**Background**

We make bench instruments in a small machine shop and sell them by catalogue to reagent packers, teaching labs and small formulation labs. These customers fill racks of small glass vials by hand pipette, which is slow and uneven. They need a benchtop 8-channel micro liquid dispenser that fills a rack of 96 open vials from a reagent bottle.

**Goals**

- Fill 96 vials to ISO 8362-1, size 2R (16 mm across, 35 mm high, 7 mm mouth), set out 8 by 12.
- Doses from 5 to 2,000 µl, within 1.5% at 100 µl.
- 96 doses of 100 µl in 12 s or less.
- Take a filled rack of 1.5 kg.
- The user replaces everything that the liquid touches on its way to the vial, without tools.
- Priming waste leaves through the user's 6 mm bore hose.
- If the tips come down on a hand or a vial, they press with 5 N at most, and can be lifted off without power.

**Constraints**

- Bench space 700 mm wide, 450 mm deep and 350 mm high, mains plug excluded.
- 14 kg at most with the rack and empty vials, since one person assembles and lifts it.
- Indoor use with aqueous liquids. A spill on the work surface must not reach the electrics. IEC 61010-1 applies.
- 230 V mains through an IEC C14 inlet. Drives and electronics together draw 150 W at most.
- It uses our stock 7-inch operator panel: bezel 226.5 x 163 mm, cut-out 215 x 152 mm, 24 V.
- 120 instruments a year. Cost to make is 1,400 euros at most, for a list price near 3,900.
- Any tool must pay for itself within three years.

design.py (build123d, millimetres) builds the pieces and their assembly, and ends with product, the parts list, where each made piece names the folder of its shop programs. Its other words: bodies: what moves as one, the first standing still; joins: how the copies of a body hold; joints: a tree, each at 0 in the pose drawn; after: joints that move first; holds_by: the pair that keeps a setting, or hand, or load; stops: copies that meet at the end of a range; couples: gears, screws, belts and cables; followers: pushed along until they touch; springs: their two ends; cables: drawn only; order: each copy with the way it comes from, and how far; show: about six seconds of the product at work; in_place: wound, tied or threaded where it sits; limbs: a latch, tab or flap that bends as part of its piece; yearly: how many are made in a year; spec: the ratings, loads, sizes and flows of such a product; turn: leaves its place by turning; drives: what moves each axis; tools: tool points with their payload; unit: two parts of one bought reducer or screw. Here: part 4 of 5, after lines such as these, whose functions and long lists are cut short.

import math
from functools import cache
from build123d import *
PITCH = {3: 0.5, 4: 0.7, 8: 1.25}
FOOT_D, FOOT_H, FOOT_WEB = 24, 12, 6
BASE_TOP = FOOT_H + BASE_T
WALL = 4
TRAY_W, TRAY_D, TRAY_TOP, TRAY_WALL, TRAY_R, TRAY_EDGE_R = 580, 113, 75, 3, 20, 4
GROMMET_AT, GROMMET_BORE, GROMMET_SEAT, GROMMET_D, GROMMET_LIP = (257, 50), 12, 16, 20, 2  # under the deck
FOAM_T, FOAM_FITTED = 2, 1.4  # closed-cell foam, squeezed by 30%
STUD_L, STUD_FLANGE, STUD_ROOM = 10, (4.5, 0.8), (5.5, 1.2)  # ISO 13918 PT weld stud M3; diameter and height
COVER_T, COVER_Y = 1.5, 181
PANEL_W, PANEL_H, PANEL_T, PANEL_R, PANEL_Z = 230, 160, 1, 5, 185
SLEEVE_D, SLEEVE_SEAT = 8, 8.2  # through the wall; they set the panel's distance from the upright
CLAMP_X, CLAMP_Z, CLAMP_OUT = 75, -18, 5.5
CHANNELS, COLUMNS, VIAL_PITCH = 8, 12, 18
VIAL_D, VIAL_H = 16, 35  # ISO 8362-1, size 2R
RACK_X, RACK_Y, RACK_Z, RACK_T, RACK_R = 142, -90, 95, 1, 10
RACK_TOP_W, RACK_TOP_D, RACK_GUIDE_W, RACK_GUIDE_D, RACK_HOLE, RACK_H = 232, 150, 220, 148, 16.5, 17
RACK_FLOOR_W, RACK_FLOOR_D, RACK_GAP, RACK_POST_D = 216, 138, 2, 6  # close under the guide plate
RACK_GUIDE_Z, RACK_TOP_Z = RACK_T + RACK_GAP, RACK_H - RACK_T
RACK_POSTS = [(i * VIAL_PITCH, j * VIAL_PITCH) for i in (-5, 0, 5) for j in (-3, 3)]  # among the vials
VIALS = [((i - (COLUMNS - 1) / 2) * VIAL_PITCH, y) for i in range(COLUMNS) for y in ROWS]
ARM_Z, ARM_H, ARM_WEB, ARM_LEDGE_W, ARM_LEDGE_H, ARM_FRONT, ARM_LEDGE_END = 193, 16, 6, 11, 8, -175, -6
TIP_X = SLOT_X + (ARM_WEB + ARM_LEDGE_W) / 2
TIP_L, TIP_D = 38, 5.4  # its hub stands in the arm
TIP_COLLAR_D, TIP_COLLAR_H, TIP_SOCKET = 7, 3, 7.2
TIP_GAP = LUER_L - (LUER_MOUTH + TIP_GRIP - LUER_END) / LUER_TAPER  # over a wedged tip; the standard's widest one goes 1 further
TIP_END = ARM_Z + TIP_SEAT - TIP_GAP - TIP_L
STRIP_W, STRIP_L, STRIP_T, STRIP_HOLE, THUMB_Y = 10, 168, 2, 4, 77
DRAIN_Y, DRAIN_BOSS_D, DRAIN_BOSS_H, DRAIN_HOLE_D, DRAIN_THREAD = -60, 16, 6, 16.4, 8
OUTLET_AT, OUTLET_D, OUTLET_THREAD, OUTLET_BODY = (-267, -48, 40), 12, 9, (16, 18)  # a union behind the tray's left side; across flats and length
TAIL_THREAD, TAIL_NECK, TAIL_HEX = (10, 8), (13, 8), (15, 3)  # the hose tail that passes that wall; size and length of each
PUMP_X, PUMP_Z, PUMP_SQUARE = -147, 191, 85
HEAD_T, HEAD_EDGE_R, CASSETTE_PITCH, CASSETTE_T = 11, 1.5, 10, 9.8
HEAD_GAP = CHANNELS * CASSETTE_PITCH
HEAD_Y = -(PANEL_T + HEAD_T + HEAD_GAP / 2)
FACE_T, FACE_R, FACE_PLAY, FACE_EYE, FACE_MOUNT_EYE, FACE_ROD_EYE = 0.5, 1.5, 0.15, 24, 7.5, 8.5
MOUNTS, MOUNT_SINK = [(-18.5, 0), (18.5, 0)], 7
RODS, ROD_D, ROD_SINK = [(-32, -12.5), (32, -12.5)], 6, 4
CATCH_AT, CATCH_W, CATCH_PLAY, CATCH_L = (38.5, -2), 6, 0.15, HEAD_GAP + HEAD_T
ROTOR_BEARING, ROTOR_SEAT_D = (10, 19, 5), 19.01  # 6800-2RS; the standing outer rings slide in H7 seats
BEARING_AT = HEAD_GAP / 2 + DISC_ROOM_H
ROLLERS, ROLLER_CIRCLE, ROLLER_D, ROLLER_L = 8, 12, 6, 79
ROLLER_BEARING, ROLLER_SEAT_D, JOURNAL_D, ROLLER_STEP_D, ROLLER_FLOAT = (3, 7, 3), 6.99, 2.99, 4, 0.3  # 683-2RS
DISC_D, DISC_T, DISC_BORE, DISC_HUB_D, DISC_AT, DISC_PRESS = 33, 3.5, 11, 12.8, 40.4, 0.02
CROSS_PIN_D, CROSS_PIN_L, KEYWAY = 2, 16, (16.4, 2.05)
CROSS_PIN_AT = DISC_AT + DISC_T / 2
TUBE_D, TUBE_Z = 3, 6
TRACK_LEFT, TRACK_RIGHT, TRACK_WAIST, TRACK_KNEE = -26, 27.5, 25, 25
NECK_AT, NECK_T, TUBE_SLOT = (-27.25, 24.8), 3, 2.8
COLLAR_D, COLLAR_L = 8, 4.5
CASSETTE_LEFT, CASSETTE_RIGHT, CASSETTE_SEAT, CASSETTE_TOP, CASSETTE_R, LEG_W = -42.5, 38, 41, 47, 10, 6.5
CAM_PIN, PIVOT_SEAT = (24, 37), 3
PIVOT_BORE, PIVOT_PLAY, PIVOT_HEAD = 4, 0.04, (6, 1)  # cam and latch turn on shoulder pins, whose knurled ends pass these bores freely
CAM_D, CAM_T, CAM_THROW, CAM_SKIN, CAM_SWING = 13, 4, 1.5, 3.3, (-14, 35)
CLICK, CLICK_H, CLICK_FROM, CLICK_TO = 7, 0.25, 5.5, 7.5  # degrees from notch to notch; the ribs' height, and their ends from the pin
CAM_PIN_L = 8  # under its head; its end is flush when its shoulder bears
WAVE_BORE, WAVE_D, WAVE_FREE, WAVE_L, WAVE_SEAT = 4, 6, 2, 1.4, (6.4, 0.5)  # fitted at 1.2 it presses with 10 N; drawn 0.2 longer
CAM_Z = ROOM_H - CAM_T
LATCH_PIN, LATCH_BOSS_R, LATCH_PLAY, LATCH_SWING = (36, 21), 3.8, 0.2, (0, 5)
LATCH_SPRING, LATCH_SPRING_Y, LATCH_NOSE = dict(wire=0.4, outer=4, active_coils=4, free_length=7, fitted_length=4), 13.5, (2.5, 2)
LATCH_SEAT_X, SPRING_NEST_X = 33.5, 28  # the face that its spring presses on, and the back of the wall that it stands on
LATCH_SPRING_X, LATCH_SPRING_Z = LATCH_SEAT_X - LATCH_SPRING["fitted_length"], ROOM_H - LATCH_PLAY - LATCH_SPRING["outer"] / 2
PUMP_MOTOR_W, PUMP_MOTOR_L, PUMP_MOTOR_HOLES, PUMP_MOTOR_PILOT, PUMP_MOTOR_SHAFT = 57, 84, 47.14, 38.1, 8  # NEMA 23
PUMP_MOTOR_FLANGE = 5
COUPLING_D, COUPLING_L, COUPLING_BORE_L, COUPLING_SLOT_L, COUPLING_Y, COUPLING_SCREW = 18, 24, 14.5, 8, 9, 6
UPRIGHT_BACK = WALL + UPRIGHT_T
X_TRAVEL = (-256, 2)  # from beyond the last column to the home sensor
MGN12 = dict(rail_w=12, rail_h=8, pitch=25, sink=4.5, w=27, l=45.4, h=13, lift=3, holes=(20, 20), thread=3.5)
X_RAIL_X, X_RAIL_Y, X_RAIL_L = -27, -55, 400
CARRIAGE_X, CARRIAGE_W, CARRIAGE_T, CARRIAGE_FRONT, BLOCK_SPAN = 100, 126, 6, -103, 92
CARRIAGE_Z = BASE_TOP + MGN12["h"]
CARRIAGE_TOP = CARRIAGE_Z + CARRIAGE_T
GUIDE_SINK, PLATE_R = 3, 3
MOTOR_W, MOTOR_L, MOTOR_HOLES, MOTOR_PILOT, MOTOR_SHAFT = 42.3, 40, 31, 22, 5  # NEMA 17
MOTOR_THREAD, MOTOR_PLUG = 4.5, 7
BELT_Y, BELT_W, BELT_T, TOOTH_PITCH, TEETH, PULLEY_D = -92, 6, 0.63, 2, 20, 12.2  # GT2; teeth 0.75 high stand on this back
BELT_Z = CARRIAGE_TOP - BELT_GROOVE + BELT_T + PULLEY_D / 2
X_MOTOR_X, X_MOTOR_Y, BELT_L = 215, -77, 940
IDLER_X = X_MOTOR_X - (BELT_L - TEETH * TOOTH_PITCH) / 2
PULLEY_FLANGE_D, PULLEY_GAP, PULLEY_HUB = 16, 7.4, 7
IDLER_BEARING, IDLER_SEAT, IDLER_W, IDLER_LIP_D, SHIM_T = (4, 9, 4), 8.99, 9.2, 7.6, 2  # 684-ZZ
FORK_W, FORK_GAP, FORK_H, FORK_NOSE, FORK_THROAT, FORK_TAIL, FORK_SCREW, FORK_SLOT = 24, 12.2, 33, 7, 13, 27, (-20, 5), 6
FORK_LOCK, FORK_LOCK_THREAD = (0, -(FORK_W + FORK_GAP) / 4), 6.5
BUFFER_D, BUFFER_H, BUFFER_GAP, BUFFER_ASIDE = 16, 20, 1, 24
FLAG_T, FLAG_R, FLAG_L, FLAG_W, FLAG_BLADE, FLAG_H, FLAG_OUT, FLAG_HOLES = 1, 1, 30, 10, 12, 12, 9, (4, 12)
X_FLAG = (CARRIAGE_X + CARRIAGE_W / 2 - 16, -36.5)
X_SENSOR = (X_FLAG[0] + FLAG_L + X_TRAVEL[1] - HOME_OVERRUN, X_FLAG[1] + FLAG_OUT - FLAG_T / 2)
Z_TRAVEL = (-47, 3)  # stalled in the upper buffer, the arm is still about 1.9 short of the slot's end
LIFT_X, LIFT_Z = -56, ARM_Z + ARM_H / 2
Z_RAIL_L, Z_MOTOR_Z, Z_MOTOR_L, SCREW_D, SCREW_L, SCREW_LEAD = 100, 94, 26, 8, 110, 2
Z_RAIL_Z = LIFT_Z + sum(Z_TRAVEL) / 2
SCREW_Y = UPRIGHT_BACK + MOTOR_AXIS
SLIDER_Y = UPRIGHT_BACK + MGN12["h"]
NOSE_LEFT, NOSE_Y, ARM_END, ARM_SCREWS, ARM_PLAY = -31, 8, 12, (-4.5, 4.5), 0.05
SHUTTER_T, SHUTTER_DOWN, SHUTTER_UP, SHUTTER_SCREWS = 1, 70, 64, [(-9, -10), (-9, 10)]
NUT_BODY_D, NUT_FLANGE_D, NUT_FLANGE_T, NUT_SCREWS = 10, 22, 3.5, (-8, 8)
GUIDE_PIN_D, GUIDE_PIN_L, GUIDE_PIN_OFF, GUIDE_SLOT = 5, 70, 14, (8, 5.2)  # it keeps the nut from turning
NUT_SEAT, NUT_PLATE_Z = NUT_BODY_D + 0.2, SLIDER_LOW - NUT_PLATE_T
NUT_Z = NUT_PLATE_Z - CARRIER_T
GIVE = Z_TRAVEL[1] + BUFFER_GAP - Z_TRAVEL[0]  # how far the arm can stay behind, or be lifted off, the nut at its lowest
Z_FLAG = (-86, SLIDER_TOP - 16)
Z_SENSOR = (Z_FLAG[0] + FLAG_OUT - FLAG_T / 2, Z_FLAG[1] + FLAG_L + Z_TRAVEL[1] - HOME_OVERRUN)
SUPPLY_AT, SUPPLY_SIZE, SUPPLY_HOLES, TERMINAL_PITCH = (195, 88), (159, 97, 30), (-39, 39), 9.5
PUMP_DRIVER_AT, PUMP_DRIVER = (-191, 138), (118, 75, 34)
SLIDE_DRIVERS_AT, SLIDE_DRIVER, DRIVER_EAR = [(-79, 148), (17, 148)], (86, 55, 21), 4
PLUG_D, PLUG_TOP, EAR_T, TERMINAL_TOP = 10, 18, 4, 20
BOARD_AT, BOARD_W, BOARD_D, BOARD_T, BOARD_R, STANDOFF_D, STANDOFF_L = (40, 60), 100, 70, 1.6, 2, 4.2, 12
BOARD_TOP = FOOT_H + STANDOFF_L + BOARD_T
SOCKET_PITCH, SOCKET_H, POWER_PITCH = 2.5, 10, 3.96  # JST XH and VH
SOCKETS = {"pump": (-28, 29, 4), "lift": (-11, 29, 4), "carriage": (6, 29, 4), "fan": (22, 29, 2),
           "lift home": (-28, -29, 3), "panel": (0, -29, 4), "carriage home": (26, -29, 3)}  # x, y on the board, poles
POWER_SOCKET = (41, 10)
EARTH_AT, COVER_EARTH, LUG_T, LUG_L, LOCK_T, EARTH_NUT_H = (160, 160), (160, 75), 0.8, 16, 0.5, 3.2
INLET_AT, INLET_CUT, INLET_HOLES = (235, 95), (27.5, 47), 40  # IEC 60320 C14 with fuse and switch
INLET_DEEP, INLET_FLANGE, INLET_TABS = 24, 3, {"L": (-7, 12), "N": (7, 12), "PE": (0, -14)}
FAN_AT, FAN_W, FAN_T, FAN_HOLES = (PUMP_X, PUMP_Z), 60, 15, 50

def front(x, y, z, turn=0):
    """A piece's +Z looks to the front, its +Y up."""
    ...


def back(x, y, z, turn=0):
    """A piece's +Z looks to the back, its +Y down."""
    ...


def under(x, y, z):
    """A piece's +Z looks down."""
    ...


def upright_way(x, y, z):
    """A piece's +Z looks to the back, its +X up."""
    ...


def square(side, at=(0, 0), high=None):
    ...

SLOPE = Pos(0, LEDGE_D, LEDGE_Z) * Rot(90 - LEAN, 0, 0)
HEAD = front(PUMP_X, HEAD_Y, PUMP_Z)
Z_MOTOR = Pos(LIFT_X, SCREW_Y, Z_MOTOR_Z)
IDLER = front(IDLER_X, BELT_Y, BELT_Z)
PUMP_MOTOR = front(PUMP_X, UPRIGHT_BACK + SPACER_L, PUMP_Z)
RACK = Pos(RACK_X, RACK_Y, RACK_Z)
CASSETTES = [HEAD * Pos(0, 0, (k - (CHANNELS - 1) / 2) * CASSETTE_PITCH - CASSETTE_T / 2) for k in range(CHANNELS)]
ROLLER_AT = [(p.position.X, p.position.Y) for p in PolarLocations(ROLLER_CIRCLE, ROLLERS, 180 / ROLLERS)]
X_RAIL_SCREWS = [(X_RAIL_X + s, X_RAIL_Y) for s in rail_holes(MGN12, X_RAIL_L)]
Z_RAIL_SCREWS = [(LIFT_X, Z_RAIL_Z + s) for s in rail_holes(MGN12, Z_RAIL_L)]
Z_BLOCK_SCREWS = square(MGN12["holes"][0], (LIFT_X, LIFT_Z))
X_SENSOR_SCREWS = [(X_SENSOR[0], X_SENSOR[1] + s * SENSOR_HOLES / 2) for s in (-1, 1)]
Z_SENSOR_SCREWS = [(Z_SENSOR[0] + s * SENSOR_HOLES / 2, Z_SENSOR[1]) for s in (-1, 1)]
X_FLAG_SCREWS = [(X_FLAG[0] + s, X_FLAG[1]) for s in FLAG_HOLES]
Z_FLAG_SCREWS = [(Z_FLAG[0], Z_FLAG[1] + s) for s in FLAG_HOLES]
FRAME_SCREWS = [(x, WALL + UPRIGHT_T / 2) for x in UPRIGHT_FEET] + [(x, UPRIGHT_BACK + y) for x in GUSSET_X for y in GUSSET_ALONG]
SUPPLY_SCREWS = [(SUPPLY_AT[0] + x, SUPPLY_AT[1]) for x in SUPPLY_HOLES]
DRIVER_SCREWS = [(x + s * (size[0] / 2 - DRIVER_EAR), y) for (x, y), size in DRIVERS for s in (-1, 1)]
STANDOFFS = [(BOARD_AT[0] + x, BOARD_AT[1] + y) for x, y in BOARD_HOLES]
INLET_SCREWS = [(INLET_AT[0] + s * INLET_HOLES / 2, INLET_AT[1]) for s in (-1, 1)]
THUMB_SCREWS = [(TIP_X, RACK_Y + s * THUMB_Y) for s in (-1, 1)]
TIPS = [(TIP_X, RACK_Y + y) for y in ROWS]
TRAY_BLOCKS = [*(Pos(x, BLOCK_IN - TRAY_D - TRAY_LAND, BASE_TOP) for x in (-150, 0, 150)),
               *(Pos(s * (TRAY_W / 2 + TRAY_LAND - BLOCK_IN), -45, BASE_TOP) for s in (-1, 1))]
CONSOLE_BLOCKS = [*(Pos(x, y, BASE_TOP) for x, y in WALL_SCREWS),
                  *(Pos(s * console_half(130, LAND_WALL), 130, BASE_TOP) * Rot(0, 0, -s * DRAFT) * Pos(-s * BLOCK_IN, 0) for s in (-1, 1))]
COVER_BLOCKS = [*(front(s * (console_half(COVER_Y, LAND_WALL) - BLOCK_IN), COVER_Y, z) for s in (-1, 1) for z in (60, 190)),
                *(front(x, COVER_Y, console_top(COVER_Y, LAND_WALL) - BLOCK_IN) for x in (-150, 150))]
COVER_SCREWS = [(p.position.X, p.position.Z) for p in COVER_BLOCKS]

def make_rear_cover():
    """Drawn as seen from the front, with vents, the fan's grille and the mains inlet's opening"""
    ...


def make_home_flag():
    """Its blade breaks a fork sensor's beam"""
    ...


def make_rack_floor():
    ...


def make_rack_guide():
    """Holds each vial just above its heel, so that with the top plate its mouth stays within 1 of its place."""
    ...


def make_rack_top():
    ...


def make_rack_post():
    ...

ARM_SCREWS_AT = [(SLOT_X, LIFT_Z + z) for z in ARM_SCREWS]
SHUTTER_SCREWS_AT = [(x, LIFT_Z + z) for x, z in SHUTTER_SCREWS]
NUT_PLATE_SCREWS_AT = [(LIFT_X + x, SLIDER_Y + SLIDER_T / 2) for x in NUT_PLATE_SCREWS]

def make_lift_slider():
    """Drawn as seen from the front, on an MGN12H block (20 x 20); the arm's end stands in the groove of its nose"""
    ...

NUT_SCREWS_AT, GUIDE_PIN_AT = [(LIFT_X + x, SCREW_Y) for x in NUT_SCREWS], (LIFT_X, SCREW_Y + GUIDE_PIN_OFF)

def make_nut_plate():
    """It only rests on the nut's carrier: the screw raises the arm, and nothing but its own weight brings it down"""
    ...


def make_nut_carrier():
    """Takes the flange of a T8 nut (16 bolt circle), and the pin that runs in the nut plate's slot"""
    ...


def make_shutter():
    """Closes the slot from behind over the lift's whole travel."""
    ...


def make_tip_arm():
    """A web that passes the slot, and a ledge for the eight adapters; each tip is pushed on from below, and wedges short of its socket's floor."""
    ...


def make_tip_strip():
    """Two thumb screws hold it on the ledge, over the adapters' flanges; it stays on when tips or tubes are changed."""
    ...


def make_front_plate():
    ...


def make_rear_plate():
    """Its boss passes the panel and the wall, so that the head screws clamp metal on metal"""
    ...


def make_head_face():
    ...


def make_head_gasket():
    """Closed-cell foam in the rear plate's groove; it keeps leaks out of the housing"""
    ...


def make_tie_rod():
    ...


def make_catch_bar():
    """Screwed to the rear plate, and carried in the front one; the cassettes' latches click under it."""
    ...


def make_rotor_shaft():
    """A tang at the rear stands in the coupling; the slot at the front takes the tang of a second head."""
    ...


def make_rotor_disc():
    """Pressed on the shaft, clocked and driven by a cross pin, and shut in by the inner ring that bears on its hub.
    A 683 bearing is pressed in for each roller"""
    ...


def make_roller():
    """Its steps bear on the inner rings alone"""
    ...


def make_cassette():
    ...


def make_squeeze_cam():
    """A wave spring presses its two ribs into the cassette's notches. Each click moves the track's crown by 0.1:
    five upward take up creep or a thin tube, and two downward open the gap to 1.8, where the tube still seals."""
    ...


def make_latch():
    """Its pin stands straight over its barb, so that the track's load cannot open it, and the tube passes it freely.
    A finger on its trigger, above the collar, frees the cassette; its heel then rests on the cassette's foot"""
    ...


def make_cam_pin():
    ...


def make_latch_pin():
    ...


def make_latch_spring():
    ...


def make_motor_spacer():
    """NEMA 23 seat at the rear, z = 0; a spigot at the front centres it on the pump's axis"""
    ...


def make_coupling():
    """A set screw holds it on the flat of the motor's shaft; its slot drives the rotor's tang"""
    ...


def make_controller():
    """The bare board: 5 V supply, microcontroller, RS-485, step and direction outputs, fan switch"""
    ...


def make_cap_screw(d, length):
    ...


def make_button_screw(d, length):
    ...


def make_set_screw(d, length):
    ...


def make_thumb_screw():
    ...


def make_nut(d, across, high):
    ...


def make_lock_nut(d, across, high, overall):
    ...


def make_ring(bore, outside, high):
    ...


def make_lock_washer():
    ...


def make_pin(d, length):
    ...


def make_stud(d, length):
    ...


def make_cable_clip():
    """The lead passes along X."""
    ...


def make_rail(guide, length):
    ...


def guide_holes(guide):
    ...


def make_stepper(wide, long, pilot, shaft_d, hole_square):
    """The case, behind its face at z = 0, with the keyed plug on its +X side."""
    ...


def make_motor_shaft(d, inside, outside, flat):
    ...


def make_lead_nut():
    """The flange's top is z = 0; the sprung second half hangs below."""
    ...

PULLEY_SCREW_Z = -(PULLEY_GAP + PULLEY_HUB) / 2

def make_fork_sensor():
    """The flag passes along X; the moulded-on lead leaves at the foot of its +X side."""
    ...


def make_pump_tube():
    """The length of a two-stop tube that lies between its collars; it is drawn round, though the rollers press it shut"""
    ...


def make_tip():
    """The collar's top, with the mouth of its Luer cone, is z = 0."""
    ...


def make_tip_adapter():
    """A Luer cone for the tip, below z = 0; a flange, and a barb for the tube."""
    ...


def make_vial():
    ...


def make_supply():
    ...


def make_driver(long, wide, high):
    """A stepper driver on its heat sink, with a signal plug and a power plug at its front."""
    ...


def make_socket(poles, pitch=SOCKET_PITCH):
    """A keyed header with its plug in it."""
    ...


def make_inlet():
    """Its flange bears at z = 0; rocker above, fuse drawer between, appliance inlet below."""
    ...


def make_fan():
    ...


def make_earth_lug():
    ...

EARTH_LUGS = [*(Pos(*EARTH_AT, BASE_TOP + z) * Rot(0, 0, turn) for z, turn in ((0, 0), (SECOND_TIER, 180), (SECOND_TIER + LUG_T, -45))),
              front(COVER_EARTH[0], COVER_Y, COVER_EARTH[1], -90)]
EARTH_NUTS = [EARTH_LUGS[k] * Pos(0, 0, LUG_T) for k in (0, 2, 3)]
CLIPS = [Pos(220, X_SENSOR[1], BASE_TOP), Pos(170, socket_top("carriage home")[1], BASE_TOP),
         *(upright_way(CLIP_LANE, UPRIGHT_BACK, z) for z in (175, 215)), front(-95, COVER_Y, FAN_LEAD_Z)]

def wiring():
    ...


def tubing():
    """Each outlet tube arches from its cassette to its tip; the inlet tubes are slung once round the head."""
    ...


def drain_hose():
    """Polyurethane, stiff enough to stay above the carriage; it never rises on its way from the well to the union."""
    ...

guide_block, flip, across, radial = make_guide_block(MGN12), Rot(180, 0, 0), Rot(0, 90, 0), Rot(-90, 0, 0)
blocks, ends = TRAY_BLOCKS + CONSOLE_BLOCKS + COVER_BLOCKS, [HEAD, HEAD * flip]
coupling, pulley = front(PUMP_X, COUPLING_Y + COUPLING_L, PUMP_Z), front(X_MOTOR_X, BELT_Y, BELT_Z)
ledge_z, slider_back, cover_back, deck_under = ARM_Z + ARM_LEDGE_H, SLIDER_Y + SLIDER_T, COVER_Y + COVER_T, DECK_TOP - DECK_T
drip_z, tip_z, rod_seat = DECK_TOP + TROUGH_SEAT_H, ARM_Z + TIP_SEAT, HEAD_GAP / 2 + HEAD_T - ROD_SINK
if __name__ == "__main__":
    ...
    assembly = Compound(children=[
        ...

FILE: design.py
        IDLER * Pos(0, 0, -FORK_W / 2) * make_pin(IDLER_BEARING[0], FORK_W),  # Idler pin-1
        Pos(IDLER_X, BELT_Y + FORK_LOCK[1], BELT_Z + IDLER_BEARING[0] / 2 + 5) * make_set_screw(3, 5),  # Idler screw-1
        *[IDLER * Pos(0, 0, z) * make_ring(IDLER_BEARING[0], 5.6, IDLER_BEARING[2]) for z in (-IDLER_BEARING[2], 0)],  # Idler inner ring
        *[IDLER * Pos(0, 0, z) * make_ring(5.9, *IDLER_BEARING[1:]) for z in (-IDLER_BEARING[2], 0)],  # Idler outer ring
        *[IDLER * Pos(0, 0, z) * make_ring(4.1, 5.5, SHIM_T) for z in (-IDLER_BEARING[2] - SHIM_T, IDLER_BEARING[2])],  # Idler shim
        *[p * make_home_flag() for p in (Pos(*X_FLAG, CARRIAGE_TOP), upright_way(Z_FLAG[0], slider_back, Z_FLAG[1]))],  # Home flag
        *[Pos(x, y, CARRIAGE_TOP + FLAG_T) * make_cap_screw(3, 6) for x, y in X_FLAG_SCREWS],  # Flag screw
        *[back(x, slider_back + FLAG_T, z) * make_cap_screw(3, 6) for x, z in Z_FLAG_SCREWS],  # Flag screw
        *[p * make_fork_sensor() for p in (Pos(*X_SENSOR, BASE_TOP), upright_way(Z_SENSOR[0], UPRIGHT_BACK, Z_SENSOR[1]))],  # Home sensor
        *[Pos(x, y, BASE_TOP + 3) * make_cap_screw(3, 6) for x, y in X_SENSOR_SCREWS],  # Sensor screw
        *[back(x, UPRIGHT_BACK + 3, z) * make_cap_screw(3, 6) for x, z in Z_SENSOR_SCREWS],  # Sensor screw
        RACK * make_rack_floor(),  # Rack floor-1
        *[RACK * Pos(x, y, RACK_T) * make_ring(3.2, RACK_POST_D, RACK_GAP) for x, y in RACK_POSTS],  # Rack spacer
        RACK * Pos(0, 0, RACK_GUIDE_Z) * make_rack_guide(),  # Rack guide-1
        RACK * Pos(0, 0, RACK_TOP_Z) * make_rack_top(),  # Rack top-1
        *[RACK * Pos(x, y, RACK_GUIDE_Z + RACK_T) * make_rack_post() for x, y in RACK_POSTS],  # Rack post
        *[RACK * under(x, y, 0) * make_button_screw(3, 10) for x, y in RACK_POSTS],  # Rack floor screw
        *[RACK * Pos(x, y, RACK_H) * make_button_screw(3, 6) for x, y in RACK_POSTS],  # Rack screw
        *[RACK * Pos(x, y, RACK_T) * make_vial() for x, y in VIALS],  # Vial
        upright_way(LIFT_X, UPRIGHT_BACK, Z_RAIL_Z) * make_rail(MGN12, Z_RAIL_L),  # Lift rail-1
        upright_way(LIFT_X, UPRIGHT_BACK, LIFT_Z) * guide_block,  # Lift block-1
        *[back(x, UPRIGHT_BACK + MGN12["rail_h"] - MGN12["sink"], z) * make_cap_screw(3, 8) for x, z in Z_RAIL_SCREWS],  # Lift rail screw
        front(0, slider_back, 0) * make_lift_slider(),  # Lift slider-1
        *[back(x, slider_back - GUIDE_SINK, z) * make_cap_screw(3, 6) for x, z in Z_BLOCK_SCREWS],  # Slider screw
        Pos(0, 0, NUT_PLATE_Z) * make_nut_plate(),  # Nut plate-1
        *[under(x, y, NUT_PLATE_Z) * make_cap_screw(3, 12) for x, y in NUT_PLATE_SCREWS_AT],  # Nut plate screw
        Pos(0, 0, NUT_Z) * make_nut_carrier(),  # Nut carrier-1
        Pos(*GUIDE_PIN_AT, NUT_Z) * make_pin(GUIDE_PIN_D, GUIDE_PIN_L),  # Guide pin-1
        Z_MOTOR * make_stepper(MOTOR_W, Z_MOTOR_L, MOTOR_PILOT, SCREW_D, MOTOR_HOLES),  # Lift motor-1
        Z_MOTOR * make_motor_shaft(SCREW_D, Z_MOTOR_L, SCREW_L, 0),  # Lead screw-1
        Pos(LIFT_X, SCREW_Y, NUT_Z) * make_lead_nut(),  # Lead nut-1
        *[under(x, y, NUT_Z - NUT_FLANGE_T) * make_cap_screw(3, 8) for x, y in NUT_SCREWS_AT],  # Lead nut screw
        front(0, NOSE_Y, 0) * make_shutter(),  # Shutter-1
        *[front(x, NOSE_Y - SHUTTER_T, z) * make_button_screw(3, 6) for x, z in SHUTTER_SCREWS_AT],  # Shutter screw
        Pos(0, 0, ARM_Z) * make_tip_arm(),  # Tip arm-1
        *[back(x, slider_back, z) * make_cap_screw(3, 25) for x, z in ARM_SCREWS_AT],  # Arm screw
        *[Pos(x, y, tip_z - TIP_GAP) * make_tip() for x, y in TIPS],  # Tip
        *[Pos(x, y, tip_z) * make_tip_adapter() for x, y in TIPS],  # Tip adapter
        Pos(TIP_X, RACK_Y, ledge_z) * make_tip_strip(),  # Tip strip-1
        *[Pos(x, y, ledge_z + STRIP_T) * make_thumb_screw() for x, y in THUMB_SCREWS],  # Thumb screw
        PUMP_MOTOR * make_motor_spacer(),  # Motor spacer-1
        PUMP_MOTOR * make_stepper(PUMP_MOTOR_W, PUMP_MOTOR_L, PUMP_MOTOR_PILOT, PUMP_MOTOR_SHAFT, PUMP_MOTOR_HOLES),  # Pump motor-1
        PUMP_MOTOR * make_motor_shaft(PUMP_MOTOR_SHAFT, PUMP_MOTOR_L, 21, 15),  # Pump motor shaft-1
        *[PUMP_MOTOR * under(x, y, -PUMP_MOTOR_FLANGE) * make_cap_screw(4, 40) for x, y in square(PUMP_MOTOR_HOLES)],  # Pump motor screw
        coupling * make_coupling(),  # Coupling-1
        coupling * Pos(0, PUMP_MOTOR_SHAFT / 2 - 0.5 + 5, COUPLING_SCREW) * radial * make_set_screw(4, 5),  # Coupling screw-1
        back(PUMP_X, -PANEL_T - FOAM_FITTED, PUMP_Z) * make_head_gasket(),  # Head gasket-1
        HEAD * Pos(0, 0, -HEAD_GAP / 2) * make_rear_plate(),  # Rear plate-1
        HEAD * Pos(0, 0, HEAD_GAP / 2) * make_front_plate(),  # Front plate-1
        HEAD * Pos(0, 0, HEAD_GAP / 2 + HEAD_T - FACE_T) * make_head_face(),  # Head face-1
        *[HEAD * Pos(x, y, -HEAD_GAP / 2 - MOUNT_SINK) * make_button_screw(4, 16) for x, y in MOUNTS],  # Head screw
        *[HEAD * Pos(x, y) * make_tie_rod() for x, y in RODS],  # Tie rod
        *[HEAD * Pos(x, y) * way * Pos(0, 0, rod_seat) * make_cap_screw(3, 10) for way in (Pos(), flip) for x, y in RODS],  # Rod screw
        HEAD * Pos(*CATCH_AT, -HEAD_GAP / 2) * make_catch_bar(),  # Catch bar-1
        HEAD * Pos(*CATCH_AT, -rod_seat) * flip * make_cap_screw(3, 12),  # Catch screw-1
        HEAD * make_rotor_shaft(),  # Rotor shaft-1
        *[p * Pos(-CROSS_PIN_L / 2, 0, CROSS_PIN_AT) * across * make_pin(CROSS_PIN_D, CROSS_PIN_L) for p in ends],  # Cross pin
        *[p * Pos(0, 0, DISC_AT) * make_rotor_disc() for p in ends],  # Rotor disc
        *[HEAD * Pos(x, y) * way * Pos(0, 0, DISC_AT) * make_ring(ROLLER_BEARING[0], 4.3, ROLLER_BEARING[2]) for way in (Pos(), flip) for x, y in ROLLER_AT],  # Roller inner ring
        *[HEAD * Pos(x, y) * way * Pos(0, 0, DISC_AT) * make_ring(4.6, *ROLLER_BEARING[1:]) for way in (Pos(), flip) for x, y in ROLLER_AT],  # Roller outer ring
        *[HEAD * Pos(x, y) * make_roller() for x, y in ROLLER_AT],  # Roller
        *[p * Pos(0, 0, BEARING_AT) * make_ring(ROTOR_BEARING[0], 12.9, ROTOR_BEARING[2]) for p in ends],  # Rotor inner ring
        *[p * Pos(0, 0, BEARING_AT) * make_ring(13.3, *ROTOR_BEARING[1:]) for p in ends],  # Rotor outer ring
        *[p * make_cassette() for p in CASSETTES],  # Cassette
        *[p * Pos(*CAM_PIN, CAM_Z) * make_squeeze_cam() for p in CASSETTES],  # Squeeze cam
        *[p * Pos(*CAM_PIN, CASSETTE_T - CAM_PIN_L) * make_ring(WAVE_BORE, WAVE_D, WAVE_L) for p in CASSETTES],  # Cam spring
        *[p * Pos(*CAM_PIN, CASSETTE_T - CAM_PIN_L) * make_cam_pin() for p in CASSETTES],  # Cam pin
        *[p * Pos(0, 0, LATCH_PLAY) * make_latch() for p in CASSETTES],  # Latch
        *[p * Pos(LATCH_SPRING_X, LATCH_SPRING_Y, LATCH_SPRING_Z) * across * make_latch_spring() for p in CASSETTES],  # Latch spring
        *[p * Pos(*LATCH_PIN, PIVOT_HEAD[1]) * make_latch_pin() for p in CASSETTES],  # Latch pin
        *[p * Pos(0, 0, CASSETTE_T / 2) * make_pump_tube() for p in CASSETTES],  # Pump tube
        *[p * Pos(x, TUBE_Z, CASSETTE_T / 2) * across * make_ring(TUBE_D, COLLAR_D, COLLAR_L) for p in CASSETTES for x in (CASSETTE_LEFT - COLLAR_L, CASSETTE_SEAT)],  # Tube collar
        Pos(*SUPPLY_AT, BASE_TOP) * make_supply(),  # Power supply-1
        *[under(x, y, FOOT_H) * make_button_screw(3, 8) for x, y in SUPPLY_SCREWS],  # Supply screw
        Pos(*PUMP_DRIVER_AT, BASE_TOP) * make_driver(*PUMP_DRIVER),  # Pump driver-1
        *[Pos(x, y, BASE_TOP) * make_driver(*SLIDE_DRIVER) for x, y in SLIDE_DRIVERS_AT],  # Slide driver
        *[Pos(x, y, BASE_TOP + EAR_T) * make_cap_screw(3, 8) for x, y in DRIVER_SCREWS],  # Driver screw
        *[Pos(x, y, FOOT_H) * make_ring(3, STANDOFF_D, STANDOFF_L) for x, y in STANDOFFS],  # Standoff
        Pos(*BOARD_AT, BOARD_TOP - BOARD_T) * make_controller(),  # Controller-1
        *[Pos(x, y, BOARD_TOP) * make_button_screw(3, 6) for x, y in STANDOFFS],  # Board screw
        *[Pos(*BOARD_AT, BOARD_TOP) * Pos(x, y) * make_socket(n) for x, y, n in SOCKETS.values() if n == 4],  # Four-pole plug
        *[Pos(*BOARD_AT, BOARD_TOP) * Pos(x, y) * make_socket(n) for x, y, n in SOCKETS.values() if n == 3],  # Three-pole plug
        *[Pos(*BOARD_AT, BOARD_TOP) * Pos(x, y) * make_socket(n) for x, y, n in SOCKETS.values() if n == 2],  # Two-pole plug
        Pos(*BOARD_AT, BOARD_TOP) * Pos(*POWER_SOCKET) * Rot(0, 0, 90) * make_socket(2, POWER_PITCH),  # Power plug-1
        *[p * make_cable_clip() for p in CLIPS],  # Cable clip
        Pos(*EARTH_AT, FOOT_H) * make_stud(4, 16),  # Main earth stud-1
        front(COVER_EARTH[0], cover_back, COVER_EARTH[1]) * make_stud(4, 10),  # Earth stud-1
        *[p * make_earth_lug() for p in EARTH_LUGS],  # Earth lug
        *[p * make_lock_washer() for p in EARTH_NUTS],  # Lock washer
        *[p * Pos(0, 0, LOCK_T) * make_nut(4, 7, EARTH_NUT_H) for p in EARTH_NUTS],  # Earth nut
        front(0, cover_back, 0) * make_rear_cover(),  # Rear cover-1
        *[back(x, cover_back, z) * make_button_screw(4, 8) for x, z in COVER_SCREWS],  # Cover screw
        back(INLET_AT[0], cover_back, INLET_AT[1], 180) * make_inlet(),  # Mains inlet-1
        *[back(x, cover_back + INLET_FLANGE, z) * make_button_screw(3, 10) for x, z in INLET_SCREWS],  # Inlet screw
        *[front(x, COVER_Y, z) * make_lock_nut(3, 5.5, 2.4, 4) for x, z in INLET_SCREWS],  # Inlet nut
        front(FAN_AT[0], COVER_Y, FAN_AT[1]) * make_fan(),  # Fan-1
        *[back(x, cover_back, z) * make_button_screw(4, 25) for x, z in square(FAN_HOLES, FAN_AT)],  # Fan screw
        *[front(x, COVER_Y - FAN_T, z) * make_lock_nut(4, 7, 3.2, 5) for x, z in square(FAN_HOLES, FAN_AT)],  # Fan nut
    ])


# ================================================================ product
def copies(name, last, first=1):
    return [f"{name}-{k}" for k in range(first, last + 1)]


def made(name, material, finish, **more):
    return {name: {"folder": name.lower().replace(" ", "_"), "material": material, "finish": finish, **more}}


def bought(name, what, finish, material, grams, **more):
    return {name: {"bought": what, "finish": finish, "material": material, "grams": grams, **more}}


def standard(what, *names, **more):
    return {name: {"bought": what, **more} for name in names}


def threads(d, start, way, depth, male=False, pitch=None):
    return [{"male": male, "d": d, "pitch": pitch or PITCH[d], "from": list(p), "to": list(Vector(p) + Vector(way) * depth)} for p in start]


def put(names, way, travel=40):
    return {"put": [names] if isinstance(names, str) else names, "from": list(way), "travel": travel}


def group(name, *steps):
    return {"group": name, "steps": list(steps)}


ABOVE, BELOW, FORE, AFT, RIGHT, LEFT = (0, 0, 1), (0, 0, -1), (0, -1, 0), (0, 1, 0), (1, 0, 0), (-1, 0, 0)
OUT = Plane(SLOPE).z_dir
ALU, SHEET_ALU, STAINLESS = "aluminium 6061-T6", "aluminium 5052-H32", "stainless steel 304"
WHITE, IVORY = "#f2f2ee paint", "#efeee4 plastic"
SCREEN_UNIT, TUBE_SET = "7-inch touch operator panel 24 V 5 W, RS-485", "two-stop silicone pump tube 1 x 3"
X_GUIDE, Z_GUIDE = f"MGN12H linear guide {X_RAIL_L}, two blocks", f"MGN12H linear guide {Z_RAIL_L}"
X_STEPPER, PUMP_STEPPER = "NEMA 17 stepper motor 24 V 1.5 A 0.4 N m", "NEMA 23 stepper motor 24 V 5 A 2.6 N m, 1.8 mH"
Z_STEPPER = "NEMA 17 stepper motor 24 V 1 A 0.15 N m with T8x2 lead screw and anti-backlash nut"
MOTOR_THREADS = threads(3, [(x, y, 0) for x, y in square(MOTOR_HOLES)], BELOW, MOTOR_THREAD)
block_threads = lambda guide: threads(3, [(x, y, guide["h"]) for x, y in guide_holes(guide)], BELOW, guide["thread"])
N_TRAY, N_CONSOLE, N_BLOCKS = len(TRAY_BLOCKS), len(TRAY_BLOCKS + CONSOLE_BLOCKS), len(TRAY_BLOCKS + CONSOLE_BLOCKS + COVER_BLOCKS)
EIGHT = range(1, CHANNELS + 1)
PLUGS = [*copies("Four-pole plug", 4), *copies("Three-pole plug", 2), "Two-pole plug-1", "Power plug-1"]
RACK_PARTS = ["Rack floor-1", "Rack guide-1", "Rack top-1", *(c for name in ("Rack spacer", "Rack post", "Rack floor screw", "Rack screw") for c in copies(name, 6))]
TRACK_BOX = [[NECK_AT[0], 0, -1], [(TRACK_RIGHT + SPRING_NEST_X) / 2, CAM_PIN[1] - CAM_D / 2 + 0.5, CASSETTE_T + 1]]
HOOK_AT = list((HEAD * Pos(*RODS[0])).position)
on_cassette = lambda k, point, z=CASSETTE_T / 2: list((CASSETTES[k - 1] * Pos(*point, z)).position)
FIRST_COLUMN, OVER_MOUTHS = TIP_X - RACK_X - VIALS[0][0], RACK_Z + RACK_T + VIAL_H + 2 - TIP_END
DOSE_TURN, DOSE_SECONDS, SHOWN_COLUMNS = 600, 0.45, (0, 1, 2, COLUMNS - 1)  # the rotor moves about 60 microlitres a turn, so a dose is 100


def dose(count, column):
    """The carriage brings a column under the tips, which stand just above the mouths, and the pump meters."""
    way = (column - SHOWN_COLUMNS[count - 1]) * VIAL_PITCH
    return [{"move": {"carriage": FIRST_COLUMN - column * VIAL_PITCH, "lift": OVER_MOUTHS}, "seconds": round(0.1 + way / 150, 2) if count else 1.4},
            {"move": {"pump": (count + 2) * DOSE_TURN}, "seconds": DOSE_SECONDS, "steady": True}]


product = {
    "name": "8-channel micro liquid dispenser",
    "yearly": 120,
    "pieces": {
        **made("Console", "ABS V0", WHITE), **made("Tray", "ABS", WHITE), **made("Shell block", "ABS", IVORY), **made("Wall seal", "foam", "dark grey plastic"),
        **made("Blue panel", SHEET_ALU, "#0d5a9e paint"), **made("Slot liner", "ABS", IVORY),

        **made("Deck", SHEET_ALU, "#1b1c1f paint"), **made("Deck post", ALU, "aluminium"),
        **made("Base plate", ALU, "aluminium"), **made("Rear cover", SHEET_ALU, WHITE),
        **made("Upright", ALU, "aluminium"), **made("Gusset", ALU, "aluminium"),
        **made("Motor bracket", "structural steel S355", "zinc steel"), **made("Home flag", "steel DC01", "zinc steel"),
        **made("Splash guard", SHEET_ALU, "aluminium"),
        **made("Carriage plate", ALU, "aluminium"), **made("Riser", ALU, "aluminium"), **made("Nest", ALU, "aluminium"),
        **made("Belt clamp", ALU, "aluminium"), **made("Idler fork", ALU, "aluminium"), **made("Idler", ALU, "aluminium"),
        **made("Rack floor", STAINLESS, "stainless steel"), **made("Rack top", STAINLESS, "stainless steel"), **made("Rack guide", STAINLESS, "stainless steel"),
        **made("Rack post", "stainless steel 303", "stainless steel"), **made("Rack pin", "stainless steel 303", "stainless steel"),
        **made("Trough", "acetal (POM)", IVORY), **made("Drip tray", STAINLESS, "stainless steel"), **made("Drain bracket", STAINLESS, "stainless steel"),
        **made("Lift slider", ALU, "aluminium"), **made("Nut plate", ALU, "aluminium"), **made("Nut carrier", ALU, "aluminium"),
        **made("Shutter", SHEET_ALU, "#101114 paint"), **made("Tip arm", ALU, "aluminium"), **made("Tip strip", STAINLESS, "stainless steel"),
        **made("Front plate", "PC", IVORY), **made("Rear plate", ALU, "aluminium"), **made("Head face", SHEET_ALU, "#45453f paint"),
        **made("Head gasket", "foam", "dark grey plastic"), **made("Tie rod", "stainless steel 303", "stainless steel"),
        **made("Catch bar", ALU, "dark grey anodised aluminium"), **made("Rotor shaft", "stainless steel 303", "stainless steel"),
        **made("Rotor disc", "stainless steel 303", "stainless steel"), **made("Roller", STAINLESS, "stainless steel"),
        **made("Cassette", "acetal (POM)", IVORY), **made("Squeeze cam", "acetal (POM)", IVORY),
        **made("Latch", "acetal (POM)", IVORY), **made("Latch spring", STAINLESS, "stainless steel"),
        **made("Cam pin", "stainless steel 303", "blackened steel"), **made("Latch pin", "stainless steel 303", "stainless steel"),
        **made("Motor spacer", ALU, "aluminium"), **made("Coupling", "stainless steel 303", "stainless steel"),
        **made("Controller", "FR4", "green plastic"),
        **bought("Touch panel", SCREEN_UNIT, "#333634 plastic", "ABS", 620),
        **bought("Touch film", SCREEN_UNIT, "#55595b plastic", "PET", 14),
        **bought("Display", SCREEN_UNIT, "#606163 plastic", "glass", 120),
        **bought("Screen clamp", "operator panel mounting clamp M4", "zinc steel", "steel", 7, threads=threads(4, [(0, CLAMP_OUT, 4)], BELOW, 8)),
        **bought("Deck stud", "weld stud ISO 13918 PT M3x10", "aluminium", SHEET_ALU, 0.2,
                 threads=threads(3, [(0, 0, STUD_FLANGE[1])], ABOVE, STUD_L - STUD_FLANGE[1], True)),
        **bought("Foot", "screw-on rubber foot 24 x 12 with steel washer", "black rubber", "rubber", 5),
        **bought("Buffer", f"polyurethane buffer {BUFFER_D} x {BUFFER_H}, 90 Shore A, on a steel bush 4.2 x 8", "black rubber", "TPU", 9),
        **bought("Grommet", f"push-in rubber grommet, bore {GROMMET_BORE}, hole {GROMMET_SEAT}, wall {WALL}", "black rubber", "rubber EPDM", 1),
        **bought("Drain grommet", f"push-in rubber grommet, bore {GROMMET_BORE}, hole {GROMMET_SEAT}, wall {TRAY_WALL}", "black rubber", "rubber EPDM", 1),
        **bought("Panel sleeve", f"spacer sleeve 4.3 x {SLEEVE_D} x {WALL}", "aluminium", "aluminium", 0.4),
        **bought("Rack spacer", f"spacer ring 3.2 x {RACK_POST_D} x {RACK_GAP}", "stainless steel", STAINLESS, 0.3),
        **bought("Cable clip", "self-adhesive cable clip 12 x 12", IVORY, "PA6", 0.3),
        **bought("Carriage rail", X_GUIDE, "stainless steel", "stainless steel 420", 260),
        **bought("Carriage block", X_GUIDE, "stainless steel", "stainless steel 420", 54, threads=block_threads(MGN12)),
        **bought("Lift rail", Z_GUIDE, "stainless steel", "stainless steel 420", 65),
        **bought("Lift block", Z_GUIDE, "stainless steel", "stainless steel 420", 54, threads=block_threads(MGN12)),
        **bought("Carriage motor", X_STEPPER, "black paint", "steel", 270, threads=MOTOR_THREADS),
        **bought("Carriage motor shaft", X_STEPPER, "steel", "steel", 9),
        **bought("Lift motor", Z_STEPPER, "black paint", "steel", 150, threads=MOTOR_THREADS),
        **bought("Lead screw", Z_STEPPER, "stainless steel", "stainless steel 303", 50),
        **bought("Lead nut", Z_STEPPER, "black plastic", "acetal (POM)", 5),
        **bought("Pump motor", PUMP_STEPPER, "black paint", "steel", 1160),
        **bought("Pump motor shaft", PUMP_STEPPER, "steel", "steel", 38),
        **bought("Pulley", "GT2 pulley, 20 teeth, bore 5", "aluminium", "aluminium", 6,
                 threads=threads(3, [(0, PULLEY_FLANGE_D / 2, PULLEY_SCREW_Z)], FORE, (PULLEY_FLANGE_D - MOTOR_SHAFT) / 2)
                 + threads(3, [(MOTOR_SHAFT / 2, 0, PULLEY_SCREW_Z)], RIGHT, (PULLEY_FLANGE_D - MOTOR_SHAFT) / 2)),
        **bought("Belt", f"endless GT2 timing belt {BELT_W} x {BELT_L}, glass cord", "black rubber", "rubber CR", 8),
        **bought("Idler shim", "spacer ring 4 x 5.5 x 2", "steel", "steel", 0.17),
        **bought("Home sensor", "potted fork light barrier IP64, slot 5, 5 to 24 V, NPN, with moulded-on lead", "black plastic", "PBT-GF30", 3),
        **bought("Vial", "injection vial ISO 8362-1 2R, 16 x 35", "clear", "glass", 4.4, prop=True),
        **bought("Tip", f"tapered dispensing tip {TIP_COLLAR_D} x {TIP_L} with Luer slip hub, bore 0.5", "#e8cf1f plastic", "PP", 0.3),
        **bought("Tip adapter", "male Luer slip adapter with barb for 1 mm bore tube", "#e6e8e6 plastic", "PP", 0.2),
        **bought("Thumb screw", "knurled thumb screw M3x8, head 10", "stainless steel", "stainless steel 303", 2.5, threads=threads(3, [(0, 0, 0)], BELOW, 8, True)),
        **bought("Cam spring", f"multi-turn wave spring {WAVE_BORE} x {WAVE_D}, 5 turns of 0.7 x 0.16, free length {WAVE_FREE}, 12 N/mm",
                 "stainless steel", "stainless steel 301", 0.05, flexible=True),
        **bought("Pump tube", TUBE_SET, "#dde2e6 plastic", "silicone", 0.7, tube=TUBE_D),
        **bought("Tube collar", TUBE_SET, "#1c2490 plastic", "PP", 0.2),
        **bought("Drain elbow", "swivel barbed elbow M8 with sealing ring, for 6 mm bore hose", IVORY, "PP", 2,
                 threads=threads(DRAIN_THREAD, [(0, 0, 0)], ABOVE, DRAIN_THREAD, True)),
        **bought("Drain union", "bulkhead union M12x1, barb for 6 mm bore hose to female M10x1", IVORY, "PP", 4,
                 threads=threads(OUTLET_D, [(0, 0, 0)], BELOW, OUTLET_THREAD, True, 1)
                 + threads(TAIL_THREAD[0], [(0, 0, OUTLET_BODY[1])], BELOW, TAIL_THREAD[1] + 1, False, 1)),
        **bought("Hose tail", "long-neck hose tail M10x1 with sealing ring, for 6 mm bore hose", IVORY, "PP", 2,
                 threads=threads(TAIL_THREAD[0], [(0, 0, 0)], BELOW, TAIL_THREAD[1], True, 1)),
        **bought("Power supply", "enclosed switching power supply, 100 to 240 V in, 24 V 6.5 A 150 W out", "aluminium", "aluminium", 480,
                 threads=threads(3, [(x, 0, 0) for x in SUPPLY_HOLES], ABOVE, 5)),
        **bought("Pump driver", "microstep driver 24 V 5.6 A peak, with plugs", "black paint", "aluminium", 230),
        **bought("Slide driver", "microstep driver 24 V 2.2 A peak, with plugs", "black paint", "aluminium", 90),
        **bought("Four-pole plug", "JST XH header and plug, 4 poles, 3 A", IVORY, "PA6", 0.6),
        **bought("Three-pole plug", "JST XH header and plug, 3 poles, 3 A", IVORY, "PA6", 0.5),
        **bought("Two-pole plug", "JST XH header and plug, 2 poles, 3 A", IVORY, "PA6", 0.4),
        **bought("Power plug", "JST VH header and plug, 2 poles, 10 A", IVORY, "PA6", 1.2),
        **bought("Lock washer", "toothed lock washer DIN 6797 A 4.3", "zinc steel", "spring steel", 0.1),
        **bought("Earth lug", "crimp ring terminal M4", "tin", "copper", 1),
        **bought("Mains inlet", "IEC C14 mains inlet 250 V 10 A with two-pole switch and fuse T3.15 A", "black plastic", "PA6 V0", 30),
        **bought("Fan", "fan 60 x 15, 24 V 2 W", "black plastic", "PBT-GF30", 35),
        **standard("ISO4762 M3x6", "Carriage screw", "Motor screw", "Flag screw", "Slider screw", "Sensor screw"),
        **standard("ISO4762 M3x8", "Carriage rail screw", "Lift rail screw", "Lead nut screw", "Driver screw"),
        **standard("ISO4762 M3x10", "Belt screw"), **standard("ISO4762 M3x10", "Rod screw", finish="brass"),
        **standard("ISO4762 M3x12", "Nut plate screw"), **standard("ISO4762 M3x12", "Catch screw", finish="stainless steel"),
        **standard("ISO4762 M3x25", "Arm screw"),
        **standard("ISO4762 M4x12", "Gusset screw", "Riser screw"), **standard("ISO4762 M4x40", "Pump motor screw"),
        **standard("ISO7380 M3x6", "Rack screw", "Shutter screw", "Board screw", finish="stainless steel"),
        **standard("ISO7380 M3x10", "Rack floor screw", finish="stainless steel"), **standard("ISO7380 M4x6", "Drain bracket screw", finish="stainless steel"),
        **standard("ISO7380 M3x8", "Supply screw"), **standard("ISO7380 M3x10", "Deck screw", "Inlet screw"), **standard("ISO7380 M4x6", "Carriage bracket screw"),
        **standard("ISO7380 M4x8", "Lift bracket screw", "Cover screw"), **standard("ISO7380 M4x10", "Foot screw", "Shell screw"),
        **standard("ISO7380 M4x12", "Frame screw", "Tension screw"), **standard("ISO7380 M4x12", "Nest screw", finish="stainless steel"),
        **standard("ISO7380 M4x16", "Head screw", finish="stainless steel"), **standard("ISO7380 M4x25", "Fan screw", "Buffer screw"),
        **standard("ISO7045 M3x12", "Trough screw", finish="stainless steel"), **standard("ISO7045 M4x12", "Panel screw", finish="stainless steel"),
        **standard("ISO7045 M4x20", "Clamp screw"),
        # The set screws, and the screws on the motors, the carriage and the lift, go in with medium threadlocker, which is no piece
        **standard("ISO4026 M3x5", "Pulley screw", "Idler screw"), **standard("ISO4026 M4x5", "Coupling screw"),
        **standard("ISO10511 M3", "Inlet nut"), **standard("ISO10511 M4", "Fan nut"), **standard("ISO4032 M4", "Earth nut"), **standard("ISO4035 M12x1", "Union nut"),
        **standard("NYLON M3", "Sealing washer"), **standard("ISO2338 3x10", "Frame dowel", "Riser dowel"), **standard("ISO2338 4x24", "Idler pin"),
        **standard("ISO2338 2x16", "Cross pin", finish="stainless steel"), **standard(f"ISO2338 {GUIDE_PIN_D}x{GUIDE_PIN_L}", "Guide pin", finish="stainless steel"),
        **standard("ORING 3.5x1.5", "Trough seal", material="rubber EPDM"),
        **standard("INSERT M4x8", "Insert"), **standard("CLINCH M3", "Deck nut"), **standard("STANDOFF M3x12", "Standoff"),
        **standard("STUD M4x10", "Earth stud"), **standard("STUD M4x16", "Main earth stud"),
        **standard("BEARING 6800", "Rotor inner ring"), **standard("BEARING 6800", "Rotor outer ring", finish="blackened steel"),
        **standard("BEARING 684", "Idler inner ring", "Idler outer ring"), **standard("BEARING 683", "Roller inner ring", "Roller outer ring"),
    },
    "bodies": {
        "frame": [],
        "carriage": [*copies("Carriage block", 2), "Carriage plate-1", *copies("Carriage screw", 8), "Riser-1", *copies("Riser screw", 3),
                     *copies("Riser dowel", 4), "Nest-1", *copies("Nest screw", 3), *copies("Rack pin", 2), "Belt clamp-1", *copies("Belt screw", 4),
                     "Home flag-1", *copies("Flag screw", 2), *RACK_PARTS, *copies("Vial", len(VIALS))],
        "pulley": ["Carriage motor shaft-1", "Pulley-1", *copies("Pulley screw", 2)],
        "idler": ["Idler-1", *copies("Idler outer ring", 2)],
        "nut": ["Lead nut-1", *copies("Lead nut screw", 2), "Nut carrier-1", "Guide pin-1"],
        "lift": ["Lift block-1", "Lift slider-1", *copies("Slider screw", 4), "Nut plate-1", *copies("Nut plate screw", 2),
                 "Shutter-1", *copies("Shutter screw", 2), "Home flag-2", *copies("Flag screw", 4, 3), "Tip arm-1",
                 *copies("Arm screw", 2), *copies("Tip", CHANNELS), *copies("Tip adapter", CHANNELS), "Tip strip-1", *copies("Thumb screw", 2)],
        "lead screw": ["Lead screw-1"],
        "rotor": ["Pump motor shaft-1", "Coupling-1", "Coupling screw-1", "Rotor shaft-1", *copies("Cross pin", 2), *copies("Rotor disc", 2),
                  *copies("Roller outer ring", 2 * ROLLERS), *copies("Rotor inner ring", 2)],
        **{f"roller {k}": [f"Roller-{k}", f"Roller inner ring-{k}", f"Roller inner ring-{k + ROLLERS}"] for k in range(1, ROLLERS + 1)},
        **{f"cam {k}": [f"Squeeze cam-{k}"] for k in EIGHT},
        **{f"latch {k}": [f"Latch-{k}"] for k in EIGHT},
    },
    "joins": [
        *([block, "Tray-1" if k < N_TRAY else "Console-1", "glue"] for k, block in enumerate(copies("Shell block", N_BLOCKS))),
        *([f"Insert-{k}", f"Shell block-{k}", "press"] for k in range(1, N_BLOCKS + 1)),
        ["Blue panel-1", "Console-1", "glue"], ["Slot liner-1", "Blue panel-1", "glue"], ["Head face-1", "Front plate-1", "glue"],
        *([c, "Blue panel-1", "glue"] for c in copies("Panel sleeve", 4)), ["Wall seal-1", "Base plate-1", "glue"],
        ["Touch film-1", "Touch panel-1", "glue"], ["Display-1", "Touch panel-1", "glue"],
        *([c, "Deck-1", "weld"] for c in copies("Deck stud", 4)), *([c, "Deck-1", "press"] for c in copies("Deck nut", 2)),
        *([c, "Base plate-1", "press"] for c in copies("Standoff", 4) + copies("Frame dowel", 2)),
        *([c, "Riser-1", "press"] for c in copies("Riser dowel", 4)), *([c, "Nest-1", "press"] for c in copies("Rack pin", 2)),
        ["Guide pin-1", "Nut carrier-1", "press"],
        ["Earth stud-1", "Rear cover-1", "press"], ["Main earth stud-1", "Base plate-1", "press"],
        ["Grommet-1", "Console-1", "snap"], ["Drain grommet-1", "Tray-1", "snap"],
        ["Splash guard-1", "Carriage motor-1", "glue"],
        *([c, host, "glue"] for c, host in zip(copies("Cable clip", len(CLIPS)), ["Base plate-1"] * 2 + ["Upright-1"] * 2 + ["Rear cover-1"])),
        *([c, "Idler-1", "press"] for c in copies("Idler outer ring", 2)),
        *([c, "Rotor shaft-1", "press"] for c in copies("Cross pin", 2) + copies("Rotor disc", 2) + copies("Rotor inner ring", 2)),
        *([c, f"Rotor disc-{k // ROLLERS + 1}", "press"] for k, c in enumerate(copies("Roller outer ring", 2 * ROLLERS))),
        *([f"{name}-{k}", f"Cassette-{k}", "press"] for name in ("Cam pin", "Latch pin") for k in EIGHT),
        # A tip is wedged on its adapter's Luer cone, and is twisted off by hand
        *([f"Tip adapter-{k}", f"Tip-{k}", "press"] for k in EIGHT),
        # Only the header is soldered; its plug, drawn as one with it, pulls out
        *([c, "Controller-1", "solder"] for c in PLUGS),
        ["Rack floor-1", "Nest-1", "rests"], *([c, "Rack floor-1", "rests"] for c in copies("Vial", len(VIALS))),
    ],
    "joints": [
        # The controller moves the carriage only while the tips stand above the vials' mouths; the ranges don't say so
        {"name": "carriage", "type": "slide", "on": "frame", "moves": "carriage", "at": [CARRIAGE_X, X_RAIL_Y, CARRIAGE_Z], "axis": RIGHT, "range": X_TRAVEL},
        {"name": "lift", "type": "slide", "on": "frame", "moves": "nut", "at": [LIFT_X, SCREW_Y, NUT_Z], "axis": ABOVE, "range": Z_TRAVEL},
        # The arm runs on its rail and rests on the nut's carrier, which goes on down alone if the tips meet a hand or a vial; freed, the arm falls back
        {"name": "give", "type": "slide", "on": "nut", "moves": "lift", "at": [LIFT_X, SLIDER_Y, LIFT_Z], "axis": ABOVE, "range": (0, GIVE),
         "after": {"lift": Z_TRAVEL[0]}, "holds_by": "load"},
        {"name": "pump", "type": "hinge", "on": "frame", "moves": "rotor", "at": [PUMP_X, HEAD_Y, PUMP_Z], "axis": AFT},
        {"name": "pulley", "type": "hinge", "on": "frame", "moves": "pulley", "at": [X_MOTOR_X, BELT_Y, BELT_Z], "axis": FORE},
        {"name": "idler", "type": "hinge", "on": "frame", "moves": "idler", "at": [IDLER_X, BELT_Y, BELT_Z], "axis": FORE},
        {"name": "lead screw", "type": "hinge", "on": "frame", "moves": "lead screw", "at": [LIFT_X, SCREW_Y, Z_MOTOR_Z], "axis": ABOVE},
        *({"name": f"roller {k}", "type": "hinge", "on": "rotor", "moves": f"roller {k}", "at": [PUMP_X + x, HEAD_Y, PUMP_Z + z], "axis": AFT}
          for k, (x, z) in enumerate(ROLLER_AT, 1)),
        *({"name": f"trigger {k}", "type": "hinge", "on": "frame", "moves": f"latch {k}", "at": on_cassette(k, LATCH_PIN), "axis": AFT, "range": LATCH_SWING}
          for k in EIGHT),
        *({"name": f"squeeze {k}", "type": "turn-slide", "on": "frame", "moves": f"cam {k}", "at": on_cassette(k, CAM_PIN), "axis": FORE,
           "range": {"turn": CAM_SWING, "slide": (-CLICK_H, 0)}, "holds_by": [f"Cam spring-{k}", f"Squeeze cam-{k}"]} for k in EIGHT),
    ],
    "stops": [{"joint": "give", "at": 0, "between": ["Nut plate-1", "Nut carrier-1"]}, {"joint": "give", "at": GIVE, "between": ["Lift slider-1", "Buffer-4"]}],
    "limbs": [{"name": f"track {k}", "of": f"Cassette-{k}", "box": TRACK_BOX, "at": on_cassette(k, NECK_AT), "axis": FORE, "range": (-1.1, 0.5)} for k in EIGHT],
    "followers": [*({"joint": f"track {k}", "between": [f"track {k}", f"Squeeze cam-{k}"], "toward": 1} for k in EIGHT),
                  *({"joint": f"squeeze {k}.slide", "between": [f"Squeeze cam-{k}", f"Cassette-{k}"], "toward": 1} for k in EIGHT)],
    "springs": [{"copy": f"Latch spring-{k}", "from": ["frame", on_cassette(k, (LATCH_SPRING_X, LATCH_SPRING_Y), LATCH_SPRING_Z)],
                 "to": [f"latch {k}", on_cassette(k, (LATCH_SEAT_X, LATCH_SPRING_Y), LATCH_SPRING_Z)]} for k in EIGHT],
    "couples": [
        {"follows": "pulley", "drive": "carriage", "ratio": 360 / (TEETH * TOOTH_PITCH), "between": ["Pulley-1", "Belt clamp-1"], "belt": "Belt-1"},
        {"follows": "idler", "drive": "pulley", "between": ["Idler-1", "Pulley-1"], "belt": "Belt-1"},
        {"follows": "lead screw", "drive": "lift", "ratio": -360 / SCREW_LEAD, "between": ["Lead screw-1", "Lead nut-1"], "unit": True},
    ],
    "drives": [
        {"joint": "carriage", "by": ["Carriage motor-1", "Carriage motor shaft-1"], "rated": 30, "peak": 60, "speed": 150},
        # These forces act upward only, with the driver set to 0.2 A of the motor's 1 A;
        # the unguarded tips come down with the arm's weight, 3 N, and a hand can lift them off
        {"joint": "lift", "by": ["Lift motor-1", "Lead screw-1"], "rated": 20, "peak": 28, "speed": 20},
        # The pump's driver gives 4 A rms of the motor's 5; at full speed the rated torque needs 20 of the 24 V
        {"joint": "pump", "by": ["Pump motor-1", "Pump motor shaft-1"], "rated": 1.8, "peak": 2, "speed": 1800},
    ],
    "tools": [{"on": "Nest-1", "at": [RACK_X, RACK_Y, RACK_Z], "payload_kg": 1.5},
              {"on": "Tip arm-1", "at": [TIP_X, RACK_Y, TIP_END], "payload_kg": 0.1}],
    # Mains, 100 to 240 V, 3 A at most: inlet with fuse and two-pole switch -> supply L and N; that switch is the stop, and cuts every drive.
    #   Earth: inlet -> stud in the base plate -> supply and rear cover.
    # 24 V, 6.5 A from the supply, a red and a black 0.75 mm2 wire each: pump driver 3.5 A, carriage driver 1 A, lift driver 0.2 A, controller 0.5 A.
    # 5 V, 0.2 A from the controller's converter: microcontroller, RS-485, the drivers' opto inputs and both home sensors.
    # Pump, lift and carriage motors: a four-core lead each from their drivers; step, direction and enable by four-core leads from J2, J3, J4.
    # Fan, 24 V 0.1 A: J5. Lift and carriage home sensors: three-core leads to J6 and J8. Touch panel, 24 V 0.2 A and RS-485: J7, with slack.
    # Every lead to the rear cover has a service loop, so that the cover is wired, and laid aside, 300 from the console.
    # Each channel is one tube from its free inlet end to its tip; beyond its two collars it is listed here, as is the drain hose
    "cables": [*wiring(), *tubing(), drain_hose()],
    "order": [
        {"put": ["Base plate-1"]},
        put([*copies("Standoff", 4), "Main earth stud-1"], BELOW), put(copies("Frame dowel", 2), ABOVE),
        put(copies("Foot", 4), BELOW), put(copies("Foot screw", 4), BELOW),
        put("Carriage rail-1", ABOVE), put(copies("Carriage rail screw", len(X_RAIL_SCREWS)), ABOVE),
        put("Carriage block-1", RIGHT, 160), put("Carriage block-2", RIGHT, 70),
        put(copies("Buffer", 2), ABOVE), put(copies("Buffer screw", 2), ABOVE), put("Home sensor-1", ABOVE), put(copies("Sensor screw", 2), ABOVE),
        group("carriage", {"put": ["Riser-1"]}, put(copies("Riser dowel", 2), BELOW), put(copies("Riser dowel", 4, 3), ABOVE),
              put("Carriage plate-1", BELOW), put(copies("Riser screw", 3), BELOW), put("Home flag-1", ABOVE, 80), put(copies("Flag screw", 2), ABOVE, 80)),
        put("@carriage", ABOVE), put(copies("Carriage screw", 8), ABOVE, 80),
        put("Motor bracket-1", ABOVE), put(copies("Carriage bracket screw", 2), ABOVE, 60),
        put(["Carriage motor-1", "Carriage motor shaft-1"], AFT, 30), put(copies("Motor screw", 4), FORE),
        put("Pulley-1", FORE), put("Pulley screw-1", ABOVE), put("Pulley screw-2", RIGHT), put(copies("Cable clip", 2), ABOVE),
        {"put": ["Splash guard-1"], "path": [[-4, 0, 0], [0, 0, 60]]},
        group("idler", {"put": ["Idler-1"]}, put(["Idler inner ring-1", "Idler outer ring-1"], FORE), put(["Idler inner ring-2", "Idler outer ring-2"], FORE),
              put("Idler shim-1", AFT), put("Idler shim-2", FORE)),
        put("Idler fork-1", ABOVE), put("@idler", ABOVE),
        # The endless belt is looped round the pulley and the loose idler, which is then pinned in its fork
        {"put": ["Belt-1"], "in_place": "threaded"}, put("Idler pin-1", FORE), put("Idler screw-1", ABOVE),
        put("Belt clamp-1", FORE), put(copies("Belt screw", 4), ABOVE, 80), put(copies("Tension screw", 2), BELOW),
        group("outlet", {"put": ["Drain bracket-1"]}, put("Drain union-1", LEFT), put("Union nut-1", RIGHT)),
        put("@outlet", ABOVE), put(copies("Drain bracket screw", 2), ABOVE, 50),
        # The lead nut is run down its screw by turning
        group("nut", {"put": ["Nut carrier-1"]}, put("Guide pin-1", ABOVE), put("Lead nut-1", BELOW), put(copies("Lead nut screw", 2), BELOW)),
        group("lift drive", {"put": ["Lift motor-1", "Lead screw-1"]}, put("Motor bracket-2", ABOVE, 130), put(copies("Motor screw", 8, 5), ABOVE, 130),
              put("@nut", ABOVE, 60)),
        group("slider", {"put": ["Lift slider-1"]}, put("Nut plate-1", BELOW), put(copies("Nut plate screw", 2), BELOW),
              put("Home flag-2", AFT), put(copies("Flag screw", 4, 3), AFT), put("Shutter-1", FORE), put(copies("Shutter screw", 2), FORE)),
        group("pump drive", {"put": ["Pump motor-1", "Pump motor shaft-1"]}, put("Coupling-1", FORE), put("Coupling screw-1", ABOVE), put("Motor spacer-1", FORE)),
        group("column", {"put": ["Upright-1"]}, put(copies("Gusset", 2), AFT), put(copies("Gusset screw", 4), FORE), put(copies("Cable clip", 4, 3), AFT),
              put("Lift rail-1", AFT), put(copies("Lift rail screw", len(Z_RAIL_SCREWS)), AFT), put("Lift block-1", ABOVE, 70),
              put(copies("Buffer", 4, 3), AFT), put(copies("Buffer screw", 4, 3), AFT), put("Home sensor-2", AFT), put(copies("Sensor screw", 4, 3), AFT),
              put("@slider", AFT, 60), put(copies("Slider screw", 4), AFT),
              {"put": ["@lift drive"], "path": [[0, 0, -GUIDE_PIN_L], [0, 90, 0]]}, put(copies("Lift bracket screw", 2), AFT, 80),
              put("@pump drive", AFT), put(copies("Pump motor screw", 4), AFT, 120)),
        put("@column", ABOVE), put(copies("Frame screw", len(FRAME_SCREWS)), BELOW),
